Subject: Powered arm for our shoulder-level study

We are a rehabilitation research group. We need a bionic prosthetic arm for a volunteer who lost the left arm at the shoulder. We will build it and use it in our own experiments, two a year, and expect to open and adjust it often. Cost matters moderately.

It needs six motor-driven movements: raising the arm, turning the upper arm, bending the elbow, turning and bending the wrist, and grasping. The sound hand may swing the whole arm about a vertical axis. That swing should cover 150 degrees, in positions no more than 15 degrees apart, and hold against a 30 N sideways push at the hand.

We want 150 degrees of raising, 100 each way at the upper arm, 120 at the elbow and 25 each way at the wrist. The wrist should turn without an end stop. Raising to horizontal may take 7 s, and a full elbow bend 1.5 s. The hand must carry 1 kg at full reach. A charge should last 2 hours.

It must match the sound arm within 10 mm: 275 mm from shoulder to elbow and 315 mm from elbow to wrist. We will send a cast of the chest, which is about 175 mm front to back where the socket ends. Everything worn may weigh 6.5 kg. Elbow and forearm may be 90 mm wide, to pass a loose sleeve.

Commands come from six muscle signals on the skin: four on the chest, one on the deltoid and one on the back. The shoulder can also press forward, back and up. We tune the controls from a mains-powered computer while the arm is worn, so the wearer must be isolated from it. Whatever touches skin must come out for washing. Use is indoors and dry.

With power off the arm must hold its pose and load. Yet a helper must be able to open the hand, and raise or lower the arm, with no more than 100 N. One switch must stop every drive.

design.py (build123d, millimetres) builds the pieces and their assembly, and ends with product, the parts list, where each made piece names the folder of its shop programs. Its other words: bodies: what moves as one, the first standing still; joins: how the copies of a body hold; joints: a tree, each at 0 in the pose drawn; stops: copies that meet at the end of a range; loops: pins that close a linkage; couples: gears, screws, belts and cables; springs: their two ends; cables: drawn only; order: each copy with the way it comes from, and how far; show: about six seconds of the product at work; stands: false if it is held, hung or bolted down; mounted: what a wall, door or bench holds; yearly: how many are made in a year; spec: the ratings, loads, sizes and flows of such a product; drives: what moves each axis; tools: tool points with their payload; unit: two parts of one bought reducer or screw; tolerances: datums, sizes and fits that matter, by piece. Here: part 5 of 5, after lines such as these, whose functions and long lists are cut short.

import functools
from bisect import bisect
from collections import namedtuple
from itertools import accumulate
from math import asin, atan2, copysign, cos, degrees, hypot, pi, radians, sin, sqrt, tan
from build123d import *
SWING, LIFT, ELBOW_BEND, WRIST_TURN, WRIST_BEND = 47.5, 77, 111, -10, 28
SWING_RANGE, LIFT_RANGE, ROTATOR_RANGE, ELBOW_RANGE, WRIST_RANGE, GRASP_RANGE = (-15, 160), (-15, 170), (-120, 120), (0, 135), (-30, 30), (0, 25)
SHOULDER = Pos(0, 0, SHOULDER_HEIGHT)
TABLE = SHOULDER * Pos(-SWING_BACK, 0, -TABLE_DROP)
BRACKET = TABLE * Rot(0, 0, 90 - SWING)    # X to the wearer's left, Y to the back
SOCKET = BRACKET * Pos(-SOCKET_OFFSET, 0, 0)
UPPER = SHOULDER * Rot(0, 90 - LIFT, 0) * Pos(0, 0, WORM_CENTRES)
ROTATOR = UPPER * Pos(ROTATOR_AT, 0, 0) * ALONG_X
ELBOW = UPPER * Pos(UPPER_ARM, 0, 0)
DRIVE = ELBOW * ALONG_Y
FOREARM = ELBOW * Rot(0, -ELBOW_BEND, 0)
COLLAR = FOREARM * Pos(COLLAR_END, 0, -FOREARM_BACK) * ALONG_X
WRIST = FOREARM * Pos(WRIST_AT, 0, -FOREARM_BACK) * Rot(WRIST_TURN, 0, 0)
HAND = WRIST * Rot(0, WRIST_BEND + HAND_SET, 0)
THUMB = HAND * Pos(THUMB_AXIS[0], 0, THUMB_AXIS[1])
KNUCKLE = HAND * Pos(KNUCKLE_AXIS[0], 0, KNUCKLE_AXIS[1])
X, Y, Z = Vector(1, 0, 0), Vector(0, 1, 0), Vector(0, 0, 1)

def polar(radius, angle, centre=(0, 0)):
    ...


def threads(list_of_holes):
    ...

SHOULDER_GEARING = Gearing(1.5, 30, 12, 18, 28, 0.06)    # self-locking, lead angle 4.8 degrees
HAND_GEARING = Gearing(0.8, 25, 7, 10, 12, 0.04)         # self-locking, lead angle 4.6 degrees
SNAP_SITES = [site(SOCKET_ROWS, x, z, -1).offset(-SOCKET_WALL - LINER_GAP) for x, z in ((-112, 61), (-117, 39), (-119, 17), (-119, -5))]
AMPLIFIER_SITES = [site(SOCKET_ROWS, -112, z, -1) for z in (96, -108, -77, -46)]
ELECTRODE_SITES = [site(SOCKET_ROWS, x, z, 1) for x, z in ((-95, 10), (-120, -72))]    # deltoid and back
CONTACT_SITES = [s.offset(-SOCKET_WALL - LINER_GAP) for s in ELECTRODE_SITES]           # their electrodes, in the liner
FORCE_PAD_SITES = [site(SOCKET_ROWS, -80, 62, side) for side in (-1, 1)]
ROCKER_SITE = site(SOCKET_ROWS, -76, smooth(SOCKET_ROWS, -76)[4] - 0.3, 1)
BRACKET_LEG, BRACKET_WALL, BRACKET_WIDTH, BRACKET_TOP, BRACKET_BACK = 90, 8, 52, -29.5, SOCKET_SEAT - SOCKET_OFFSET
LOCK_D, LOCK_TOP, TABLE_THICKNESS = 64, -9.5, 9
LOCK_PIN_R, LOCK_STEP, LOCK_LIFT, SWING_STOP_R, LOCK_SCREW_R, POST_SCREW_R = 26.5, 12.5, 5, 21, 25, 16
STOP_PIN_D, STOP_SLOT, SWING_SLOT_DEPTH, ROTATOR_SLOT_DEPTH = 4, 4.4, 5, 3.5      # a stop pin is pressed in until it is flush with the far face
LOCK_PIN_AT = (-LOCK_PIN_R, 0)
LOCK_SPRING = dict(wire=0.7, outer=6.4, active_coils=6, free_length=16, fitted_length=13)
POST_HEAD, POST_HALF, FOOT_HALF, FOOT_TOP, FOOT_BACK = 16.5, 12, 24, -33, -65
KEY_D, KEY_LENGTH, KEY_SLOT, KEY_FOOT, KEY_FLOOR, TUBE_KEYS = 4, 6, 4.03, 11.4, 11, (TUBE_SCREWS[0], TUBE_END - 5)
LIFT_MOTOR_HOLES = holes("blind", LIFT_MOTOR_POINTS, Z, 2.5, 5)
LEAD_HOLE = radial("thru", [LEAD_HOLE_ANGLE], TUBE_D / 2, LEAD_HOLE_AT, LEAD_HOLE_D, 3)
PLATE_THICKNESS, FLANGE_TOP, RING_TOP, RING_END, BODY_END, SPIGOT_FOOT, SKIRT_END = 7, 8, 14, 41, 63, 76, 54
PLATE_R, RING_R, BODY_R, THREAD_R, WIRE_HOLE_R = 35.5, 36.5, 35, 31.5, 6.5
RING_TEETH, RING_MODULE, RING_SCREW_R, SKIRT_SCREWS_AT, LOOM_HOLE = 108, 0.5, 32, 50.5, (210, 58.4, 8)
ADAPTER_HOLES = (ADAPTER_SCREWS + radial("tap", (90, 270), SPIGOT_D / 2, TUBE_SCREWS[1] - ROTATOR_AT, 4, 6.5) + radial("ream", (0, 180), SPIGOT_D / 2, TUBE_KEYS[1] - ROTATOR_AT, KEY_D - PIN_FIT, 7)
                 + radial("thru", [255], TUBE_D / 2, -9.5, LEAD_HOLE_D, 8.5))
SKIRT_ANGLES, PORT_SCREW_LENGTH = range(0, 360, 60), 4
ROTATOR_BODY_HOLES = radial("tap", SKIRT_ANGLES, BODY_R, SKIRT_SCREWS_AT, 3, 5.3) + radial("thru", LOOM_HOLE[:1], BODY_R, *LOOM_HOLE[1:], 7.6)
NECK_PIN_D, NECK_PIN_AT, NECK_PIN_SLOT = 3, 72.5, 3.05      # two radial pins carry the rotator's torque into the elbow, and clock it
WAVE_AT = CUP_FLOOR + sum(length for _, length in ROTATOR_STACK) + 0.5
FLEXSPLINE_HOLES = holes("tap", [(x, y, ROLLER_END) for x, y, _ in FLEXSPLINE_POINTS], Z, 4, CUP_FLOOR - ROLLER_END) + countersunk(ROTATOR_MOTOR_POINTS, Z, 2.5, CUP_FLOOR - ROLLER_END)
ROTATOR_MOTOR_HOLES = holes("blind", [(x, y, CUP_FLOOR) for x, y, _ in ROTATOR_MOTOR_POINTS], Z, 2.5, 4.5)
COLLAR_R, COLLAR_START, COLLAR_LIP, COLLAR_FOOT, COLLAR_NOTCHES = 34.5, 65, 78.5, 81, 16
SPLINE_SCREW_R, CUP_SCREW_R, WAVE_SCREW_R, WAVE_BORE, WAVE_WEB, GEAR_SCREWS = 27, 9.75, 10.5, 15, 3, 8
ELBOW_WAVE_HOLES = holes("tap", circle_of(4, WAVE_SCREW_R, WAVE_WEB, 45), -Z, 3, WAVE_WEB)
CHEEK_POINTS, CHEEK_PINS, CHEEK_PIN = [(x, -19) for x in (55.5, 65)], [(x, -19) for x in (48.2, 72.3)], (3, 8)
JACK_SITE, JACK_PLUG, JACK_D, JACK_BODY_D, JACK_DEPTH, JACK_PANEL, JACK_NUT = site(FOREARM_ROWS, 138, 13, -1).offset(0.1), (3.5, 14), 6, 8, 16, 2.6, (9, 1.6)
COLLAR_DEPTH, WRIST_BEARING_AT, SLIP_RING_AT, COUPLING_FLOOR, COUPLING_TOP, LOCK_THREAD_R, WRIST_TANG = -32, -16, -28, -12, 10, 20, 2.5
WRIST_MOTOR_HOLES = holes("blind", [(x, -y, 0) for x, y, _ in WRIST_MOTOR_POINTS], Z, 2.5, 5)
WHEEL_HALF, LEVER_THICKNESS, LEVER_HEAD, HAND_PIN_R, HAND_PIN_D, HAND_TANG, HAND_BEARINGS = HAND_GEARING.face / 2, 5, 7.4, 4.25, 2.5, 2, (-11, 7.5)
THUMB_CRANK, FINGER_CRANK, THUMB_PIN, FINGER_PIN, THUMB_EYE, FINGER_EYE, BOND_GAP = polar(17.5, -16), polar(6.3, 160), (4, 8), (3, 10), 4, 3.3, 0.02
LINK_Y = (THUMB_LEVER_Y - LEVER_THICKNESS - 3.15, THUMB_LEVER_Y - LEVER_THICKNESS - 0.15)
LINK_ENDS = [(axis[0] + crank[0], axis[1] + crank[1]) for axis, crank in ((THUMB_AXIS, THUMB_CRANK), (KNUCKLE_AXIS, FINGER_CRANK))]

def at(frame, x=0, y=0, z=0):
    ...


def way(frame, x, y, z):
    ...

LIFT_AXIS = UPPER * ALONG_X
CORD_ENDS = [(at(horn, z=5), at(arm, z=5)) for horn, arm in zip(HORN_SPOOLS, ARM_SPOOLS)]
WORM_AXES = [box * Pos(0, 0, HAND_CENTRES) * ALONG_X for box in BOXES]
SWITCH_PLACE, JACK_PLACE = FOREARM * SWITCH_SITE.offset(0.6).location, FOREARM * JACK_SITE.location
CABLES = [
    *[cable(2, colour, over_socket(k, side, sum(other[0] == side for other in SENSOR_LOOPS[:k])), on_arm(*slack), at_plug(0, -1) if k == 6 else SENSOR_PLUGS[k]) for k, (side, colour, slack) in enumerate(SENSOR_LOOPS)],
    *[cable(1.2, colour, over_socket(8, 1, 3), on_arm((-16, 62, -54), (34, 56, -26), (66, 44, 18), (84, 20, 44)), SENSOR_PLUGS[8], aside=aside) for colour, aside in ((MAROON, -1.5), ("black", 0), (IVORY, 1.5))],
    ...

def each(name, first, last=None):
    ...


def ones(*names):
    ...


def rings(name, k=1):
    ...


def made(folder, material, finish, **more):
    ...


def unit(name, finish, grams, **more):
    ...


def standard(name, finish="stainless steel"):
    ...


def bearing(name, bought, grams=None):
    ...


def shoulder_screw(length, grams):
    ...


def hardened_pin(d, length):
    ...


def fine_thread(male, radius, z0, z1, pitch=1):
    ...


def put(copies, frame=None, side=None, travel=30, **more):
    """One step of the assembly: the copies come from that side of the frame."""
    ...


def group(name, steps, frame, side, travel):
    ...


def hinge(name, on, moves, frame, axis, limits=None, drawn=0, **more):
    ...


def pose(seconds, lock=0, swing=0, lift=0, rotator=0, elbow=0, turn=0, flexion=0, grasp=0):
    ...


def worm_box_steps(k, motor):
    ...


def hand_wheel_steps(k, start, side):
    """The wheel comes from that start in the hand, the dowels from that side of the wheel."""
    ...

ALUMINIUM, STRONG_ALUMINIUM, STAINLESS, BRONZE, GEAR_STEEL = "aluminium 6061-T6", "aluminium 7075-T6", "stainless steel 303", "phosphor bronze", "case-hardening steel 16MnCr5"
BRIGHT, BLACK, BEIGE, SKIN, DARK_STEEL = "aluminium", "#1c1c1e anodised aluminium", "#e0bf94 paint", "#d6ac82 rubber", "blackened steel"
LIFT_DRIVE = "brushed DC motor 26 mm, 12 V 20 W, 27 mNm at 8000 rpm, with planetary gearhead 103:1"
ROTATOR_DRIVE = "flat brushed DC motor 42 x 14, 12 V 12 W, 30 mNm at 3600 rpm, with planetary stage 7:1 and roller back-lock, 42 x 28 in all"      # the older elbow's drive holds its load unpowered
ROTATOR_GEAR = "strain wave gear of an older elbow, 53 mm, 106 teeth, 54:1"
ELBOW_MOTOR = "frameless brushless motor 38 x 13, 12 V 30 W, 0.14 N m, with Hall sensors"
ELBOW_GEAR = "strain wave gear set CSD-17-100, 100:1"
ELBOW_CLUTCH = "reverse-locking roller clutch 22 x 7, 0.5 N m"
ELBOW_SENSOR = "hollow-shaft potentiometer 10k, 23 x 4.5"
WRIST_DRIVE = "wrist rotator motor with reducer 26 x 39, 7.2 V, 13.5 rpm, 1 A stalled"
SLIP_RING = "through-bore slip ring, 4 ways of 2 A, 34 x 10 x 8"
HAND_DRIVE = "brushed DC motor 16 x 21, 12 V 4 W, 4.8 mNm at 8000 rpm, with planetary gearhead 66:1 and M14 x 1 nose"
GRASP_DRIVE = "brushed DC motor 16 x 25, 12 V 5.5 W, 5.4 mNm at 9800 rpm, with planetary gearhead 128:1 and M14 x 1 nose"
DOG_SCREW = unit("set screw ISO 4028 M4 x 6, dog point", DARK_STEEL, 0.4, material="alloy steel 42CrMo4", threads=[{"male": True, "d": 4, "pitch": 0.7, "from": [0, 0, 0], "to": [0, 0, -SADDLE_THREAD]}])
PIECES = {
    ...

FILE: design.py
    "Shoulder wheel dowel": hardened_pin(4, 2 * POST_HALF),
    "Cord horn": made("cord_horn", ALUMINIUM, "#cfc8a8 anodised aluminium"),
    "Horn screw": standard("ISO7380 M4x12"),
    "Cord spool": made("cord_spool", "acetal (POM)", "white plastic"),
    "Spool screw": standard("ISO7380 M4x16"),
    "Elastic cord": unit("elastic shock cord 5 mm with two eyes, free length 78 mm, 35 N at 110 mm", "black rubber", 4, material="rubber NR"),
    "Fork": made("fork", STRONG_ALUMINIUM, BLACK),
    "Pivot bush": made("pivot_bush", BRONZE, "bronze"),
    "Pivot pin": made("pivot_pin", STAINLESS, "stainless steel"),
    "Pivot clip": standard("DIN6799 6"),
    "Shoulder worm": made("shoulder_worm", GEAR_STEEL, "steel"),
    **bearing("Worm bearing", "angular-contact ball bearing 708 AC, 8 x 22 x 7, 25 degrees, static thrust 2.9 kN", 12),
    "Tube key pin": hardened_pin(KEY_D, KEY_LENGTH),
    "Worm cap": made("worm_cap", ALUMINIUM, BLACK),
    "Worm cap screw": standard("ISO4762 M3x10"),
    "Motor mount": made("motor_mount", ALUMINIUM, BRIGHT),
    "Lift gearmotor": unit(LIFT_DRIVE, "steel", 195, threads=threads(LIFT_MOTOR_HOLES)),
    "Lift gearmotor shaft": unit(LIFT_DRIVE, "steel", 4),
    "Lift motor screw": standard("ISO4762 M2.5x10"),
    "Upper arm tube": made("arm_tube", ALUMINIUM, BLACK),
    "Tube screw": standard("ISO7380 M4x10", DARK_STEEL),
    "Board saddle": made("board_saddle", ALUMINIUM, BLACK),
    "Saddle set screw": DOG_SCREW,
    "Jumper board": made("jumper_board", "FR4", "black plastic"),
    "Jumper board screw": standard("ISO7380 M2.5x5"),
    "In-line plug": unit("keyed wire-to-wire connector, 3 ways, 3 A", "#efe8d4 plastic", 1),
    "Rotator adapter": made("rotator_adapter", ALUMINIUM, BRIGHT),
    "Adapter screw": standard("ISO4762 M3x10"),
    "Rotator top plate": made("top_plate", ALUMINIUM, BRIGHT),
    **bearing("Rotator bearing", "crossed roller bearing CRBT405A, 40 x 51 x 5", 24),
    "Rotator flexspline": unit(ROTATOR_GEAR, "steel", 85, threads=threads(FLEXSPLINE_HOLES)),
    "Rotator wave generator": unit(ROTATOR_GEAR, "steel", 55),
    "Rotator flexspline screw": standard("ISO4762 M4x16"),
    "Rotator motor": unit(ROTATOR_DRIVE, "zinc steel", 150, threads=threads(ROTATOR_MOTOR_HOLES)),
    "Rotator motor shaft": unit(ROTATOR_DRIVE, "steel", 4),
    "Rotator motor screw": standard("ISO10642 M2.5x8"),
    "Rotator flange": made("rotator_flange", ALUMINIUM, BRIGHT),
    "Rotator stop pin": hardened_pin(STOP_PIN_D, 10),
    "Ring gear": made("ring_gear", "resin", "#b8963c plastic"),
    "Ring gear sleeve": made("ring_sleeve", "brass C360", "brass"),
    "Ring gear screw": standard("ISO4762 M2.5x35"),
    "Rotator body": made("rotator_body", ALUMINIUM, BRIGHT, threads=fine_thread(True, THREAD_R, SPIGOT_FOOT, BODY_END + 2.5)),
    "Body set screw": standard("ISO4026 M3x4", DARK_STEEL),
    "Lead grommet": unit("split rubber sleeve grommet for a 7 mm hole", "black rubber", 0.3, material="rubber NBR"),
    "Rotator grommet": unit("split rubber sleeve grommet for a 9 mm hole, 17 long", "black rubber", 0.7, material="rubber NBR"),
    "Loom grommet": unit("split rubber sleeve grommet for an 8 mm hole, 7.5 long", "black rubber", 0.2, material="rubber NBR"),
    "Neck grommet": unit("split rubber sleeve grommet for an 8 mm hole, 4 long", "black rubber", 0.1, material="rubber NBR"),
    "Elbow collar": made("elbow_collar", ALUMINIUM, "#d8cba4 anodised aluminium", threads=fine_thread(False, THREAD_R, COLLAR_START, SPIGOT_FOOT)),
    "Elbow neck": made("elbow_neck", ALUMINIUM, BRIGHT),
    "Neck pin": hardened_pin(NECK_PIN_D, 6),
    "Neck screw": standard("ISO4762 M4x16"),
    "Elbow motor case": made("motor_case", STRONG_ALUMINIUM, BRIGHT),
    "Elbow stator": unit(ELBOW_MOTOR, "copper", 48),
    "Elbow rotor": unit(ELBOW_MOTOR, "steel", 12),
    "Rotor sleeve": made("rotor_sleeve", BRONZE, "bronze"),
    "Rotor shaft": made("rotor_shaft", "alloy steel 42CrMo4", "steel"),
    **bearing("Rotor front bearing", "BEARING 688"),
    **bearing("Rotor rear bearing", "ball bearing MR126, 6 x 12 x 4", 2),
    "Clutch ring": unit(ELBOW_CLUTCH, "steel", 9),
    "Clutch hub": unit(ELBOW_CLUTCH, "steel", 8),
    "Elbow end cap": made("end_cap", STRONG_ALUMINIUM, BRIGHT),
    "End cap screw": standard("ISO7380 M3x8"),
    "Elbow wave generator": unit(ELBOW_GEAR, "steel", 34, threads=threads(ELBOW_WAVE_HOLES)),
    "Wave hub": made("wave_hub", STAINLESS, "stainless steel"),
    "Wave hub screw": standard("ISO10642 M3x6"),
    "Elbow circular spline": unit(ELBOW_GEAR, "steel", 50),
    "Elbow flexspline": unit(ELBOW_GEAR, "steel", 16),
    "Elbow flexspline screw": standard("ISO4762 M4x10"),
    "Elbow gear case": made("gear_case", STRONG_ALUMINIUM, BRIGHT),
    "Gear case screw": standard("ISO7380 M3x20"),
    **bearing("Output bearing", "ball bearing 6806, 30 x 42 x 7", 25),
    "Output hub": made("output_hub", STRONG_ALUMINIUM, BRIGHT),
    "Elbow potentiometer": unit(ELBOW_SENSOR, "black plastic", 3),
    "Elbow potentiometer rotor": unit(ELBOW_SENSOR, "white plastic", 1),
    "Idler bush": made("idler_bush", BRONZE, "bronze"),
    "Inner elbow cover": made("inner_elbow_cover", "PA12", "#d4ae7c paint"),
    "Outer elbow cover": made("outer_elbow_cover", "PA12", "#d4ae7c paint"),
    "Elbow cover screw": standard("TAPPING 2.9x16"),
    "Drive cheek": made("drive_cheek", STRONG_ALUMINIUM, BRIGHT),
    "Idler cheek": made("idler_cheek", STRONG_ALUMINIUM, BRIGHT),
    "Hub screw": standard("ISO10642 M3x10"),
    "Forearm frame": made("forearm_frame", ALUMINIUM, BRIGHT),
    "Cheek screw": standard("ISO10642 M4x12"),
    "Cheek dowel": hardened_pin(*CHEEK_PIN),
    "Thermal pad": unit("thermal gap pad, soft silicone, self-adhesive, 16 x 16 x 3, 5 W/mK", "grey rubber", 2),
    "Main board": made("main_board", "FR4", "green plastic"),
    "Main board screw": standard("ISO7380 M2.5x5"),

    "Wrist board": made("wrist_board", "FR4", "green plastic"),
    "Wrist board screw": standard("ISO7380 M2.5x5"),
    "Forearm shell": made("forearm_shell", "PA12", BEIGE),
    "Shell washer": made("shell_washer", "acetal (POM)", "#3a2c20 plastic"),
    "Shell screw": standard("ISO7380 M3x8", DARK_STEEL),
    "Inner elbow cap": made("inner_elbow_cap", "PA12", BEIGE),
    "Outer elbow cap": made("outer_elbow_cap", "PA12", BEIGE),
    "Battery pack": unit("lithium-ion battery pack in a hard case, 11.1 V 1.1 Ah, 20 C polymer cells, with 20 A protection and thermistor", "dark grey plastic", 105),
    "Pull loop": unit("self-adhesive pull loop, polyester ribbon 10 mm", "red fabric", 0.3),
    "Battery hatch": made("battery_hatch", "PA12", BEIGE),
    "Hatch insert": standard("INSERT M3x4", "brass"),
    "Hatch screw": standard("ISO4762 M3x8", DARK_STEEL),
    "Power switch": unit("sub-miniature rocker switch, power off and stop, 12 V 3 A", "black plastic", 2),
    "Tuning jack": unit("four-pole signal jack 3.5 mm, insulated, panel mount, 3.3 V", "black plastic", 1.5, threads=fine_thread(True, JACK_D / 2, JACK_NUT[1], -JACK_PANEL, 0.5)),
    "Tuning jack nut": unit("slotted ring nut M6 x 0.5", "black plastic", 0.1, threads=fine_thread(False, JACK_D / 2, 0, JACK_NUT[1], 0.5)),
    "Wrist collar": made("wrist_collar", ALUMINIUM, BRIGHT, threads=fine_thread(False, LOCK_THREAD_R, 1.5, -3.5)),
    "Wrist collar screw": standard("ISO10642 M3x6"),
    "Wrist gearmotor": unit(WRIST_DRIVE, "zinc steel", 72, threads=threads(WRIST_MOTOR_HOLES)),
    "Wrist gearmotor shaft": unit(WRIST_DRIVE, "steel", 3),
    "Wrist motor screw": standard("ISO10642 M2.5x8"),
    "Collar grommet": unit("plain rubber sleeve grommet for a 5 mm hole, 3.8 long", "black rubber", 0.1, material="rubber NBR"),
    "Slip ring stator": unit(SLIP_RING, "black plastic", 10),
    "Slip ring rotor": unit(SLIP_RING, "brass", 6),
    **bearing("Wrist bearing", "double-row angular-contact ball bearing 3805-2RS, 25 x 37 x 10", 32),
    "Coupling circlip": unit("circlip DIN 471 25 x 1.2", DARK_STEEL, 2, material="spring steel", flexible=True),
    "Wrist retaining ring": made("retaining_ring", "brass C360", "brass", threads=fine_thread(True, LOCK_THREAD_R, 1, -4)),
    "Wrist coupling": made("wrist_coupling", STAINLESS, "stainless steel"),
    "Coupling set screw": DOG_SCREW,
    "Hand plug": unit("coaxial wrist plug, 4 ways, 1 A", "brass", 2),
    "Hand socket": unit("coaxial wrist socket, 4 ways, 1 A", "black plastic", 1),
    "Wrist post": made("wrist_post", STRONG_ALUMINIUM, BRIGHT),
    "Hand worm wheel": unit("throated worm wheel, module 0.8, 25 teeth, for a 10 mm worm, aluminium bronze CuAl10Ni, bore 14", "bronze", 9),
    "Slip hub": made("slip_hub", BRONZE, "bronze"),
    "Tolerance ring": unit("torque-limiting tolerance ring 13 x 14 x 6.5, slips at 7.5 N m", "stainless steel", 0.6, material="stainless spring steel 301"),
    "Hand wheel dowel": hardened_pin(HAND_PIN_D, 12),
    "Palm plate": made("palm_plate", STRONG_ALUMINIUM, BRIGHT),
    "Worm box": made("worm_box", STRONG_ALUMINIUM, BRIGHT),
    "Hand thrust washer": unit("shim ring DIN 988 4 x 8 x 0.2", "steel", 0.06),
    "Worm box screw": standard("ISO10642 M3x10"),
    "Hand pivot screw": shoulder_screw(20, 3),
    "Hand worm": made("hand_worm", GEAR_STEEL, "steel"),
    **bearing("Hand bearing", "angular-contact ball bearing 718/6 AC, 6 x 13 x 3.5, 25 degrees, static thrust 1 kN", 2),
    "Hand shim": unit("shim ring 14 x 16 x 0.2", "steel", 0.1),
    "Hand gearmotor": unit(HAND_DRIVE, "zinc steel", 50, threads=fine_thread(True, 7, 0, -4)),
    "Hand gearmotor shaft": unit(HAND_DRIVE, "steel", 1),
    "Grasp gearmotor": unit(GRASP_DRIVE, "zinc steel", 56, threads=fine_thread(True, 7, 0, -4)),
    "Grasp gearmotor shaft": unit(GRASP_DRIVE, "steel", 1),
    "Thumb": made("thumb", STRONG_ALUMINIUM, BRIGHT),
    "Finger pair": made("finger_pair", STRONG_ALUMINIUM, BRIGHT),
    "Finger wire": made("finger_wire", "stainless steel 304", "stainless steel"),
    "Knuckle screw": shoulder_screw(30, 4),
    "Finger link": made("finger_link", STRONG_ALUMINIUM, BRIGHT),
    "Thumb crank pin": hardened_pin(*THUMB_PIN),
    "Finger crank pin": hardened_pin(*FINGER_PIN),
    "Hand back shell": made("hand_back_shell", "PA12", "#d6ac82 plastic"),
    "Hand palm shell": made("hand_palm_shell", "PA12", "#d6ac82 plastic"),
    "Hand shell screw": standard("ISO4762 M2.5x8"),
    "Glove cuff": made("glove_cuff", "silicone", SKIN),
    "Glove palm": made("glove_palm", "silicone", SKIN),
    "Glove fingers": made("glove_fingers", "silicone", SKIN),
    "Glove bung": unit("silicone bung for a 7 mm hole, 30 long", SKIN, 1.4, material="silicone"),
    "Glove thumb": made("glove_thumb", "silicone", SKIN),
}

BODIES = {
    "socket": [],
    "lock pin": ones("Lock pin"),
    "table": [*ones("Swing table", "Swing bearing spacer", "Swing stop pin", "Spindle cap", "Spindle screw", "Wheel post", "Shoulder worm wheel", "Shoulder tolerance ring", "Shoulder slip hub"), *each("Swing bearing inner", 2), *each("Post screw", 4), *each("Shoulder wheel dowel", 3),
              *each("Wheel spacer", 2), *each("Cord horn", 2), *each("Horn screw", 4), *each("Cord spool", 2), *each("Spool screw", 2)],
    # The elastic cords stretch between table and upper arm, and the in-line plugs hang on their leads
    "upper arm": [*ones("Fork", "Pivot pin", "Worm cap", "Wheel guard", "Guard screw", "Motor mount", "Lift gearmotor", "Upper arm tube", "Jumper board", "Rotator adapter", "Rotator top plate", "Rotator bearing inner", "Rotator flexspline", "Rotator motor"),
                  *each("Pivot bush", 2), *each("Pivot clip", 2), *each("Worm bearing outer", 2), *each("Worm cap screw", 4), *each("Lift motor screw", 4), *each("Tube screw", 4), *each("Board saddle", 2),
                  *each("Tube key pin", 4), *each("Saddle set screw", 2), *each("Jumper board screw", 4), *each("In-line plug", 3), *each("Lead grommet", 2), "Rotator grommet-1",
                  *each("Cord spool", 3, 4), *each("Spool screw", 3, 4), *each("Elastic cord", 2), *each("Adapter screw", 4), *each("Rotator flexspline screw", 6), *each("Rotator motor screw", 3)],
    "lift worm": [*ones("Shoulder worm", "Lift gearmotor shaft"), *each("Worm bearing inner", 2)],
    "rotator rotor": ones("Rotator motor shaft", "Rotator wave generator"),
    "elbow housing": [*ones("Rotator bearing outer", "Rotator flange", "Rotator stop pin", "Ring gear", "Rotator body", "Elbow collar", "Elbow neck", "Elbow motor case", "Elbow stator", "Rotor front bearing outer",
                            "Rotor rear bearing outer", "Clutch ring", "Elbow end cap", "Elbow circular spline", "Elbow gear case", "Output bearing outer", "Elbow potentiometer", "Inner elbow cover", "Outer elbow cover"),
                      *each("Ring gear sleeve", 8), *each("Ring gear screw", 8), *each("Body set screw", 6), *ones("Loom grommet", "Neck grommet"), *each("Neck pin", 2), *each("Neck screw", 4), *each("End cap screw", 4), *each("Gear case screw", GEAR_SCREWS), *each("Elbow cover screw", 2)],
    "elbow rotor": [*ones("Elbow rotor", "Rotor sleeve", "Rotor shaft", "Rotor front bearing inner", "Rotor rear bearing inner", "Clutch hub", "Elbow wave generator", "Wave hub"), *each("Wave hub screw", 4)],
    "forearm": [*ones("Elbow flexspline", "Output bearing inner", "Output hub", "Elbow potentiometer rotor", "Idler bush", "Drive cheek", "Idler cheek", "Forearm frame", "Thermal pad", "Main board", "Wrist board", "Forearm shell",
                      "Inner elbow cap", "Outer elbow cap", "Battery pack", "Battery hatch", "Hatch insert", "Hatch screw", "Pull loop", "Power switch", "Tuning jack", "Tuning jack nut",
                      "Wrist collar", "Collar grommet", "Wrist gearmotor", "Slip ring stator", "Wrist bearing outer", "Wrist retaining ring"),
                *each("Elbow flexspline screw", GEAR_SCREWS), *each("Hub screw", GEAR_SCREWS), *each("Cheek screw", 4), *each("Cheek dowel", 4), *each("Main board screw", 4), *each("Wrist board screw", 4), *each("Shell washer", 2), *each("Shell screw", 2), *each("Wrist collar screw", 2), *each("Wrist motor screw", 3)],
    "wrist": [*ones("Wrist gearmotor shaft", "Slip ring rotor", "Wrist bearing inner", "Coupling circlip", "Wrist coupling", "Hand plug", "Hand socket", "Wrist post", "Hand worm wheel", "Slip hub", "Tolerance ring", "Glove cuff"), *each("Coupling set screw", 2), *each("Hand wheel dowel", 2)],
    "hand": [*ones("Palm plate", "Hand back shell", "Hand palm shell", "Glove palm", "Hand gearmotor", "Grasp gearmotor"), *each("Worm box", 2), *each("Hand thrust washer", 4),
             *each("Worm box screw", 4), *each("Hand pivot screw", 2), *each("Hand bearing outer", 4), *each("Hand shim", 2), *each("Hand shell screw", 4)],
    "flexion worm": [*ones("Hand worm", "Hand gearmotor shaft"), *each("Hand bearing inner", 2)],
    "grasp worm": ["Hand worm-2", "Grasp gearmotor shaft-1", *each("Hand bearing inner", 3, 4)],
    "thumb": [*ones("Thumb", "Thumb crank pin", "Glove thumb"), "Hand worm wheel-2", "Slip hub-2", "Tolerance ring-2", *each("Hand wheel dowel", 3, 4)],
    "link": ones("Finger link"),
    "fingers": [*ones("Finger pair", "Finger crank pin", "Knuckle screw", "Glove fingers", "Glove bung"), *each("Finger wire", 2)],
}


def joined(how, host, *copies):
    return [[copy, host, how] for copy in copies]


SENSORS = [*each("Remote amplifier", 4), *each("Electrode amplifier", 2), *each("Force pad", 2), "Rocker switch-1"]
JOINS = [
    *joined("glue", "Socket frame-1", *SENSORS), *joined("press", "Liner-1", *each("Force pad", 2)), *joined("snap", "Liner-1", *each("Snap electrode", 4), *each("Three-contact electrode", 2)),
    *[[f"Three-contact electrode-{k}", f"Electrode amplifier-{k}", "snap"] for k in (1, 2)],
    ["Chest strap-1", "Buckle-1", "clamp"], ["Cross strap-1", "Buckle-2", "clamp"],
    *joined("press", "Lock ring-1", "Swing friction ring-1", *each("Swing bearing outer", 2)), ["Swing stop pin-1", "Swing table-1", "press"],
    *joined("press", "Wheel post-1", *each("Shoulder wheel dowel", 3)), *joined("press", "Shoulder slip hub-1", "Shoulder tolerance ring-1", *each("Shoulder wheel dowel", 3)), ["Shoulder tolerance ring-1", "Shoulder worm wheel-1", "press"],
    *joined("press", "Fork-1", *each("Pivot bush", 2), *each("Tube key pin", 2)), *joined("snap", "Pivot pin-1", *each("Pivot clip", 2)), *joined("press", "Shoulder worm-1", *each("Worm bearing inner", 2)),
    ["Rotator bearing inner-1", "Rotator top plate-1", "press"], *joined("press", "Rotator flange-1", "Rotator bearing outer-1", "Rotator stop pin-1"), ["Rotator wave generator-1", "Rotator motor shaft-1", "press"],
    *joined("glue", "Ring gear-1", *each("Ring gear sleeve", 8)), *joined("glue", "Rotator body-1", "Ring gear-1", *each("Body set screw", 6)),
    ["Elbow stator-1", "Elbow motor case-1", "glue"], ["Rotor front bearing outer-1", "Elbow motor case-1", "press"], ["Elbow rotor-1", "Rotor sleeve-1", "glue"],
    *joined("press", "Rotor shaft-1", *ones("Rotor front bearing inner", "Rotor rear bearing inner")), *joined("glue", "Rotor shaft-1", *ones("Clutch hub", "Wave hub")),
    *joined("glue", "Elbow end cap-1", "Clutch ring-1", "Elbow potentiometer-1"),
    ["Lead grommet-1", "Upper arm tube-1", "press"], *joined("press", "Rotator adapter-1", "Lead grommet-2", "Rotator grommet-1", *each("Tube key pin", 3, 4)), ["Loom grommet-1", "Rotator body-1", "press"], *joined("press", "Elbow neck-1", "Neck grommet-1", *each("Neck pin", 2)),
    ["Output bearing outer-1", "Elbow gear case-1", "press"], ["Output bearing inner-1", "Output hub-1", "press"], ["Idler bush-1", "Idler cheek-1", "press"], ["Elbow potentiometer rotor-1", "Idler bush-1", "glue"],
    *joined("press", "Forearm frame-1", *each("Cheek dowel", 4)), ["Thermal pad-1", "Forearm frame-1", "glue"], ["Pull loop-1", "Battery pack-1", "glue"],
    # The caps stick on transfer tape and peel off for the hub screws; the switch is bedded in silicone
    ["Inner elbow cap-1", "Drive cheek-1", "glue"], ["Outer elbow cap-1", "Idler cheek-1", "glue"], ["Hatch insert-1", "Forearm shell-1", "press"], ["Power switch-1", "Forearm shell-1", "glue"],
    *joined("press", "Wrist collar-1", "Wrist bearing outer-1", "Collar grommet-1"), ["Slip ring stator-1", "Wrist collar-1", "glue"], ["Slip ring rotor-1", "Wrist coupling-1", "glue"], ["Wrist bearing inner-1", "Wrist coupling-1", "press"], ["Coupling circlip-1", "Wrist coupling-1", "snap"],
    ["Hand plug-1", "Wrist coupling-1", "glue"], ["Hand socket-1", "Wrist post-1", "glue"],
    # The cuff is stretched over the post's flange, and rolls back for the set screws
    *joined("press", "Wrist post-1", "Glove cuff-1", *each("Hand wheel dowel", 2)), *joined("press", "Slip hub-1", *each("Hand wheel dowel", 2)),
    *joined("press", "Thumb-1", *each("Hand wheel dowel", 3, 4)), *joined("press", "Slip hub-2", *each("Hand wheel dowel", 3, 4)),
    *[[f"Hand bearing inner-{k}", f"Hand worm-{(k + 1) // 2}", "press"] for k in range(1, 5)], *[[f"Tolerance ring-{k}", f"{host}-{k}", "press"] for k in (1, 2) for host in ("Slip hub", "Hand worm wheel")],
    *[[f"Hand thrust washer-{k}", f"Worm box-{(k + 1) // 2}", "glue"] for k in range(1, 5)],
    ["Thumb crank pin-1", "Thumb-1", "glue"], ["Finger crank pin-1", "Finger pair-1", "glue"], ["Glove bung-1", "Glove fingers-1", "press"],
    *joined("press", "Finger pair-1", *each("Finger wire", 2)), ["Glove thumb-1", "Thumb-1", "overmould"], ["Glove fingers-1", "Finger pair-1", "overmould"],
]

HAND_STEPS = [
    put("Palm plate-1"),
    *group("flexion drive", worm_box_steps(1, "Hand gearmotor"), HAND, Y, 30), put(each("Worm box screw", 2), HAND, -Y),
    *group("wrist post", [put("Wrist post-1"), put("Hand socket-1", WRIST, -X, 20), *hand_wheel_steps(1, -Y, Z)], HAND, -Z, 45), put("Hand pivot screw-1", HAND, -Y),
    *group("fingers", [put("Finger pair-1"), put(each("Finger wire", 2), HAND, X, 10), put("Glove fingers-1", in_place="poured"),
                       put("Finger link-1", HAND, (-1, 0, -1), 40), put("Finger crank pin-1", path=[way(HAND, *Y) * 11, way(HAND, *-X) * 20])], HAND, X, 60),
    put("Knuckle screw-1", HAND, Y, 75), put("Glove bung-1", HAND, Y, 35),
    {"group": "thumb", "steps": [put("Thumb-1"), put("Glove thumb-1", in_place="poured"), put("Thumb crank pin-1", HAND, Y), *hand_wheel_steps(2, Z, -Z)]},
    put("@thumb", path=[way(HAND, *Y) * 3.2, way(HAND, *-Z) * 60]),
    *group("grasp drive", worm_box_steps(2, "Grasp gearmotor"), HAND, Z, 45), put([*each("Worm box screw", 3, 4), "Hand pivot screw-2"], HAND, Y, 35),
    put("Hand back shell-1", HAND, Z), put(each("Hand shell screw", 2), HAND, Z), put("Hand palm shell-1", HAND, -Z, 40), put(each("Hand shell screw", 3, 4), HAND, -Z),
    put("Glove palm-1", in_place="opened"),
]
ELBOW_STEPS = [
    put("Elbow motor case-1"), put(rings("Rotor front bearing"), DRIVE, Z), put("Elbow stator-1", DRIVE, Z),
    *group("elbow rotor", [put("Rotor shaft-1"), *group("magnets", [put("Rotor sleeve-1"), put("Elbow rotor-1", DRIVE, Z, 15)], DRIVE, Z, 30), put(ones("Clutch hub", "Clutch ring"), DRIVE, Z, 18),
                           put(rings("Rotor rear bearing"), DRIVE, Z, 8)], DRIVE, Z, 40),
    put("Elbow end cap-1", DRIVE, Z, 20), put(each("End cap screw", 4), DRIVE, Z), put(ones("Elbow potentiometer", "Elbow potentiometer rotor"), DRIVE, Z, 15),
    *group("wave", [put("Elbow wave generator-1"), put("Wave hub-1", DRIVE, Z, 10), put(each("Wave hub screw", 4), DRIVE, Z, 10)], DRIVE, -Z, 10), put("Elbow circular spline-1", DRIVE, -Z, 12),
    *group("elbow output", [put("Elbow gear case-1"), put(rings("Output bearing"), DRIVE, -Z, 10), put("Output hub-1", DRIVE, -Z, 15), put("Elbow flexspline-1", DRIVE, Z, 15), put(each("Elbow flexspline screw", GEAR_SCREWS), DRIVE, Z)], DRIVE, -Z, 15),
    put(each("Gear case screw", GEAR_SCREWS), DRIVE, -Z),
    *group("neck", [put("Elbow neck-1"), put("Neck pin-1", ROTATOR, X, 8), put("Neck pin-2", ROTATOR, -X, 8), put("Neck grommet-1", ROTATOR, -Z, 15), put("Elbow collar-1", ROTATOR, Z, 35)], ROTATOR, -Z, 20), put(each("Neck screw", 4), ROTATOR, -Z, 40),
    put("Inner elbow cover-1", ELBOW, -Y, 45), put("Outer elbow cover-1", ELBOW, Y, 45), put(each("Elbow cover screw", 2), ELBOW, Y, 40),
]
ROTATOR_STEPS = [
    put("Rotator flange-1"), put("Rotator stop pin-1", ROTATOR, -Z, 12), put(rings("Rotator bearing"), ROTATOR, Z, 10),
    *group("ring and body", [put("Ring gear-1"), put(each("Ring gear sleeve", 8), ROTATOR, -Z), put("Rotator body-1", ROTATOR, Z, 20),
                             *[put(f"Body set screw-{k + 1}", ROTATOR, (*polar(1, a), 0), 10) for k, a in enumerate(SKIRT_ANGLES)]], ROTATOR, Z, 10),
    put(each("Ring gear screw", 8), ROTATOR, -Z), put("Rotator top plate-1", ROTATOR, -Z, 15),
    *group("rotator drive", [put("Rotator flexspline-1"), put(ones("Rotator motor", "Rotator motor shaft"), ROTATOR, Z, 25), put(each("Rotator motor screw", 3), ROTATOR, -Z), put("Rotator wave generator-1", ROTATOR, Z, 10)], ROTATOR, Z, 45),
    put(each("Rotator flexspline screw", 6), ROTATOR, -Z),
    *group("adapter", [put("Rotator adapter-1"), put("Tube key pin-3", UPPER, Z, 10), put("Tube key pin-4", UPPER, -Z, 10)], ROTATOR, -Z, 10), put(each("Adapter screw", 4), ROTATOR, -Z, 35),
    put("Rotator grommet-1", ROTATOR, -Z, 50), put("Lead grommet-2", ROTATOR, -ADAPTER_HOLES[-1].way, 10), put("Loom grommet-1", ROTATOR, -ROTATOR_BODY_HOLES[-1].way, 10),
]
WRIST_STEPS = [
    put("Wrist collar-1"), put("Collar grommet-1", COLLAR, -Z, 8), put(ones("Wrist gearmotor", "Wrist gearmotor shaft"), COLLAR, -Z, 15), put(each("Wrist motor screw", 3), COLLAR, Z, 40), put(ones("Slip ring stator", "Slip ring rotor"), COLLAR, Z),
    *group("coupling", [put("Wrist coupling-1"), put(rings("Wrist bearing"), COLLAR, -Z, 20), put("Coupling circlip-1", COLLAR, -Z, 14)], COLLAR, Z, 30), put("Wrist retaining ring-1", COLLAR, Z, 20),
]
LIFT_CLUTCH_STEPS = [put("Shoulder worm wheel-1"), put("Shoulder tolerance ring-1", SHOULDER, Y, 15), put("Shoulder slip hub-1", SHOULDER, Y, 15)]
ORDER = [
    put("Socket frame-1"), put("Backing plate-1", SOCKET, -X, 150), put(each("Bracket bolt", 4), SOCKET, -X, 170),
    *group("swing", [put("Lock ring-1"), put("Swing friction ring-1", TABLE, Z, 20), put(rings("Swing bearing"), TABLE, Z, 10), put("Swing bearing spacer-1", TABLE, -Z, 25), put(rings("Swing bearing", 2), TABLE, -Z, 10),
                     *group("table", [put("Swing table-1"), put("Swing stop pin-1", TABLE, -Z, 12)], TABLE, Z, 30),
                     put("Spindle cap-1", TABLE, -Z), put("Spindle screw-1", TABLE, -Z), put("Lock pin-1", TABLE, -Z), put("Lock spring-1", TABLE, -Z, 35), put("Shoulder bracket-1", TABLE, -Z), put(each("Lock ring screw", 4), TABLE, -Z)], SOCKET, X, 30),
    put(each("Bracket nut", 4), SOCKET, X, 12), put("Lock cord peg-1", SOCKET, X, 12), put("Liner-1", SOCKET, -X, 140),
    *[put(name, SOCKET * place.location, Z, 22) for name, place in zip(each("Snap electrode", 4) + each("Three-contact electrode", 2) + SENSORS, [*SNAP_SITES, *CONTACT_SITES, *AMPLIFIER_SITES, *ELECTRODE_SITES, *FORCE_PAD_SITES, ROCKER_SITE])],
    put(each("Buckle", 2), SOCKET, -Y), put(each("Strap screw", 2), SOCKET, -Y), put(ones("Chest strap", "Cross strap"), in_place="threaded"), put(each("Strap clamp", 2), SOCKET, Y), put(each("Strap clamp screw", 4), SOCKET, Y),
    # A mandrel in the pivot bore centres wheel and spacers while the dowels are pressed in flush.
    *group("wheel post", [put("Wheel post-1"), *group("guarded wheel", [put("Wheel guard-1"), *group("lift clutch", LIFT_CLUTCH_STEPS, UPPER, Z, 50), put("Wheel spacer-1", UPPER, -Y, 10), put("Wheel spacer-2", UPPER, Y, 10)], SHOULDER, Z, 50),
                          put(each("Shoulder wheel dowel", 3), SHOULDER, Y)], SHOULDER, Z, 10), put(each("Post screw", 4), SHOULDER, Z, 20),
    *group("lift drive", [put("Fork-1"), put("Pivot bush-1", UPPER, -Y, 10), put("Pivot bush-2", UPPER, Y, 10), put("Tube key pin-1", UPPER, Z, 10), put("Tube key pin-2", UPPER, -Z, 10),
                          *group("lift worm", [put("Shoulder worm-1"), put(rings("Worm bearing"), UPPER, -X, 10), put(rings("Worm bearing", 2), UPPER, X, 10)], UPPER, -X, 55),
                          put("Worm cap-1", UPPER, -X, 10), put(each("Worm cap screw", 4), UPPER, -X),
                          *group("lift motor", [put(ones("Lift gearmotor", "Lift gearmotor shaft")), put("Motor mount-1", UPPER, -X), put(each("Lift motor screw", 4), UPPER, -X)], UPPER, X, 45),
                          put("Upper arm tube-1", UPPER, X, 95), put("Tube screw-1", UPPER, -Y), put("Tube screw-2", UPPER, Y),
                          put("Board saddle-1", UPPER, X, 80), put("Board saddle-2", UPPER, X, 40), put(each("Saddle set screw", 2), UPPER, -Z, 10), put("Lead grommet-1", LIFT_AXIS, -LEAD_HOLE[0].way, 10),
                          put("Jumper board-1", UPPER, Z), put(each("Jumper board screw", 4), UPPER, Z)], UPPER, Z, 70),
    put("Pivot pin-1", UPPER, Y, 50), put(each("Pivot clip", 2), UPPER, -X, 20), put("Guard screw-1", UPPER, -X, 15),
    *group("rotator", ROTATOR_STEPS, UPPER, X, 30), put("Tube screw-3", UPPER, -Y), put("Tube screw-4", UPPER, Y),
    *[step for k, side in ((1, -Y), (2, Y)) for step in (
        put(f"Cord horn-{k}", UPPER, side, 10), put(each("Horn screw", 2 * k - 1, 2 * k), UPPER, side, 15), put([f"Cord spool-{k}", f"Cord spool-{k + 2}"], UPPER, side),
        put([f"Spool screw-{k}", f"Spool screw-{k + 2}"], UPPER, side), put(f"Elastic cord-{k}", in_place="tied"))],
    *group("elbow", ELBOW_STEPS, UPPER, X, 20),
    put("Drive cheek-1", FOREARM, -Y), put(each("Hub screw", GEAR_SCREWS), FOREARM, -Y),
    *group("electronics", [put("Forearm frame-1"), put("Thermal pad-1", FOREARM, -Z, 10), put("Main board-1", FOREARM, -Z), put(each("Main board screw", 4), FOREARM, -Z), put("Wrist board-1", FOREARM, Z), put(each("Wrist board screw", 4), FOREARM, Z)], FOREARM, X, 40),
    put(each("Cheek screw", 2), FOREARM, -Y), *group("idler", [put("Idler cheek-1"), put("Idler bush-1", FOREARM, -Y, 10)], FOREARM, Y, 20), put(each("Cheek screw", 3, 4), FOREARM, Y),
    put(each("Cheek dowel", 2), FOREARM, -Y, 12), put(each("Cheek dowel", 3, 4), FOREARM, Y, 12),
    *group("shell", [put("Forearm shell-1"), put("Hatch insert-1", FOREARM, Z, 10)], FOREARM, X, 200),
    *group("wrist drive", WRIST_STEPS, FOREARM, X, 75), put("Wrist collar screw-1", FOREARM, -Y, 10), put("Wrist collar screw-2", FOREARM, Y, 10),
    *[put(f"{name}-{k}", FOREARM, side) for k, side in ((1, -Y), (2, Y)) for name in ("Shell washer", "Shell screw")],
    put("Inner elbow cap-1", FOREARM, -Y), put("Outer elbow cap-1", FOREARM, Y), put("Power switch-1", SWITCH_PLACE, Z, 15),
    put("Tuning jack-1", path=[way(JACK_PLACE, *-Z) * 4.5, way(FOREARM, 0, 1, 0.7) * 4, way(FOREARM, *-X) * 20, way(FOREARM, *Y) * 12, way(FOREARM, *Z) * 40]), put("Tuning jack nut-1", JACK_PLACE, Z, 10),
    put("Battery pack-1", FOREARM, Z, 40), put("Pull loop-1", FOREARM, Z), put("Battery hatch-1", path=[way(FOREARM, *-X) * 3.8, way(FOREARM, 1, 0, 1) * 90]), put("Hatch screw-1", FOREARM, Z, 15),
    put("Hand plug-1", WRIST, X, 25), *group("hand", HAND_STEPS, WRIST, X, 25), put("Coupling set screw-1", WRIST, -Y, 15), put("Coupling set screw-2", WRIST, Y, 15), put("Glove cuff-1", in_place="opened"),
    put(each("In-line plug", 3), UPPER, -Y, 15),
]

product = {
    "name": "Six-motor myoelectric prosthetic arm",
    "yearly": 2,
    "pieces": PIECES,
    "bodies": BODIES,
    "joins": JOINS,
    "joints": [
        {"name": "lock", "type": "slide", "on": "socket", "moves": "lock pin", "at": at(BRACKET, *LOCK_PIN_AT, LOCK_TOP), "axis": -Z, "range": [0, LOCK_LIFT]},
        hinge("swing", "socket", "table", TABLE, Z, SWING_RANGE, SWING, after={"lock": LOCK_LIFT}, holds_by=["Lock pin-1", "Swing table-1"]),
        hinge("lift", "table", "upper arm", SHOULDER, -Y, LIFT_RANGE, LIFT),
        hinge("lift worm", "upper arm", "lift worm", UPPER, X),
        hinge("rotator", "upper arm", "elbow housing", ROTATOR, Z, ROTATOR_RANGE),
        hinge("rotator rotor", "elbow housing", "rotator rotor", ROTATOR * Pos(0, 0, WAVE_AT), Z),      # counted from the ring gear: 53 turns there are 54 in the motor
        hinge("elbow", "elbow housing", "forearm", ELBOW, -Y, ELBOW_RANGE, ELBOW_BEND),
        hinge("elbow rotor", "elbow housing", "elbow rotor", ELBOW, -Y),
        hinge("wrist rotation", "forearm", "wrist", COLLAR, Z),
        hinge("wrist flexion", "wrist", "hand", WRIST, Y, WRIST_RANGE, WRIST_BEND),
        hinge("flexion worm", "hand", "flexion worm", WORM_AXES[0], Z),
        hinge("grasp", "hand", "thumb", THUMB, -Y, GRASP_RANGE),
        hinge("grasp worm", "hand", "grasp worm", WORM_AXES[1], Z),
        hinge("link", "thumb", "link", HAND * Pos(LINK_ENDS[0][0], sum(LINK_Y) / 2, LINK_ENDS[0][1]), Y),
        hinge("fingers", "hand", "fingers", KNUCKLE, Y),
    ],
    "stops": [*({"joint": "swing", "at": end - SWING, "between": ["Swing stop pin-1", "Lock ring-1"]} for end in SWING_RANGE),
              *({"joint": "rotator", "at": end, "between": ["Rotator stop pin-1", "Rotator top plate-1"]} for end in ROTATOR_RANGE),
              *({"joint": "lift", "at": end - LIFT, "between": ["Fork-1", "Wheel post-1"]} for end in LIFT_RANGE),
              *({"joint": "elbow", "at": end - ELBOW_BEND, "between": ["Drive cheek-1", "Elbow gear case-1"]} for end in ELBOW_RANGE),
              {"joint": "lock", "at": 0, "between": ["Lock pin-1", "Lock ring-1"]}, {"joint": "lock", "at": LOCK_LIFT, "between": ["Lock pin-1", "Shoulder bracket-1"]}],
    "loops": [{"between": ["link", "fingers"], "at": at(HAND, LINK_ENDS[1][0], sum(LINK_Y) / 2, LINK_ENDS[1][1]), "axis": way(HAND, *Y)}],
    "couples": [
        {"follows": "lift worm", "drive": "lift", "ratio": -SHOULDER_GEARING.teeth, "between": ["Shoulder worm-1", "Shoulder worm wheel-1"]},
        {"follows": "rotator rotor", "drive": "rotator", "ratio": RING_TEETH / 2 - 1, "between": ["Rotator wave generator-1", "Rotator flexspline-1"], "unit": True},
        {"follows": "elbow rotor", "drive": "elbow", "ratio": -100, "between": ["Elbow wave generator-1", "Elbow flexspline-1"], "unit": True},
        {"follows": "flexion worm", "drive": "wrist flexion", "ratio": HAND_GEARING.teeth, "between": ["Hand worm-1", "Hand worm wheel-1"]},
        {"follows": "grasp worm", "drive": "grasp", "ratio": -HAND_GEARING.teeth, "between": ["Hand worm-2", "Hand worm wheel-2"]},
    ],
    # Rated torque follows from each motor's lasting torque and its gearing, peak torque from its current limit.
    # Lift: 27 mNm x 103 x 0.7 x 30 x 0.31. Grasp: 5.4 mNm x 128 x 0.75 x 25 x 0.35, which is 22 N at the fingertips, and 30 N at the stall that ends each grip.
    "drives": [
        {"joint": "lift", "by": ones("Lift gearmotor", "Lift gearmotor shaft"), "rated": 18, "peak": 18, "speed": 15.5},
        {"joint": "rotator", "by": ones("Rotator motor", "Rotator motor shaft"), "rated": 7, "peak": 12, "speed": 57},
        {"joint": "elbow", "by": ones("Elbow stator", "Elbow rotor"), "rated": 10, "peak": 14.2, "speed": 120, "brake": True},      # the brake is the reverse-locking clutch
        {"joint": "wrist rotation", "by": ones("Wrist gearmotor", "Wrist gearmotor shaft"), "rated": 1, "peak": 1.8, "speed": 81},
        {"joint": "wrist flexion", "by": ones("Hand gearmotor", "Hand gearmotor shaft"), "rated": 2, "peak": 4.5, "speed": 29},
        {"joint": "grasp", "by": ones("Grasp gearmotor", "Grasp gearmotor shaft"), "rated": 4.5, "peak": 6, "speed": 18},
    ],
    "tools": [{"on": "Glove palm-1", "at": at(HAND, 78, 0, -14), "payload_kg": 1}],
    "springs": [{"copy": "Lock spring-1", "from": ["socket", at(BRACKET, *LOCK_PIN_AT, BRACKET_TOP)], "to": ["lock pin", at(BRACKET, *LOCK_PIN_AT, BRACKET_TOP + LOCK_SPRING["fitted_length"])]},
                *({"copy": f"Elastic cord-{k + 1}", "from": ["table", a], "to": ["upper arm", b]} for k, (a, b) in enumerate(CORD_ENDS))],
    # Their dowel holes are reamed through both pieces at assembly.
    "tolerances": {"together": [["Slip hub", "Thumb"], ["Slip hub", "Wrist post"], ["Shoulder slip hub", "Wheel post"], ["Drive cheek", "Forearm frame"], ["Idler cheek", "Forearm frame"]]},
    "cables": CABLES,
    "order": ORDER,
    "show": [
        pose(1.3, lift=-25, elbow=-80, flexion=-35),
        pose(0.9, lift=-25, elbow=-80, flexion=-35, turn=-80, grasp=GRASP_RANGE[1]),
        pose(1.3, lift=25, rotator=60, elbow=-20, flexion=-10, turn=-80, grasp=GRASP_RANGE[1]),
        pose(0.2, lift=25, rotator=60, elbow=-20, flexion=-10, turn=-80, grasp=GRASP_RANGE[1], lock=LOCK_LIFT),
        pose(1, swing=2 * LOCK_STEP, lift=25, rotator=-25, elbow=-20, flexion=-10, turn=90, grasp=GRASP_RANGE[1], lock=LOCK_LIFT),
        pose(1.3, lock=LOCK_LIFT),
        pose(0.2),
    ],
    "stands": False,
    "mounted": ["Socket frame-1"],      # it is strapped to the wearer's chest
    "spec": {"grams": 5750, "volts": 11.1, "watts": 6, "run_hours": 2},      # watts: the mean draw in use, an estimate
}
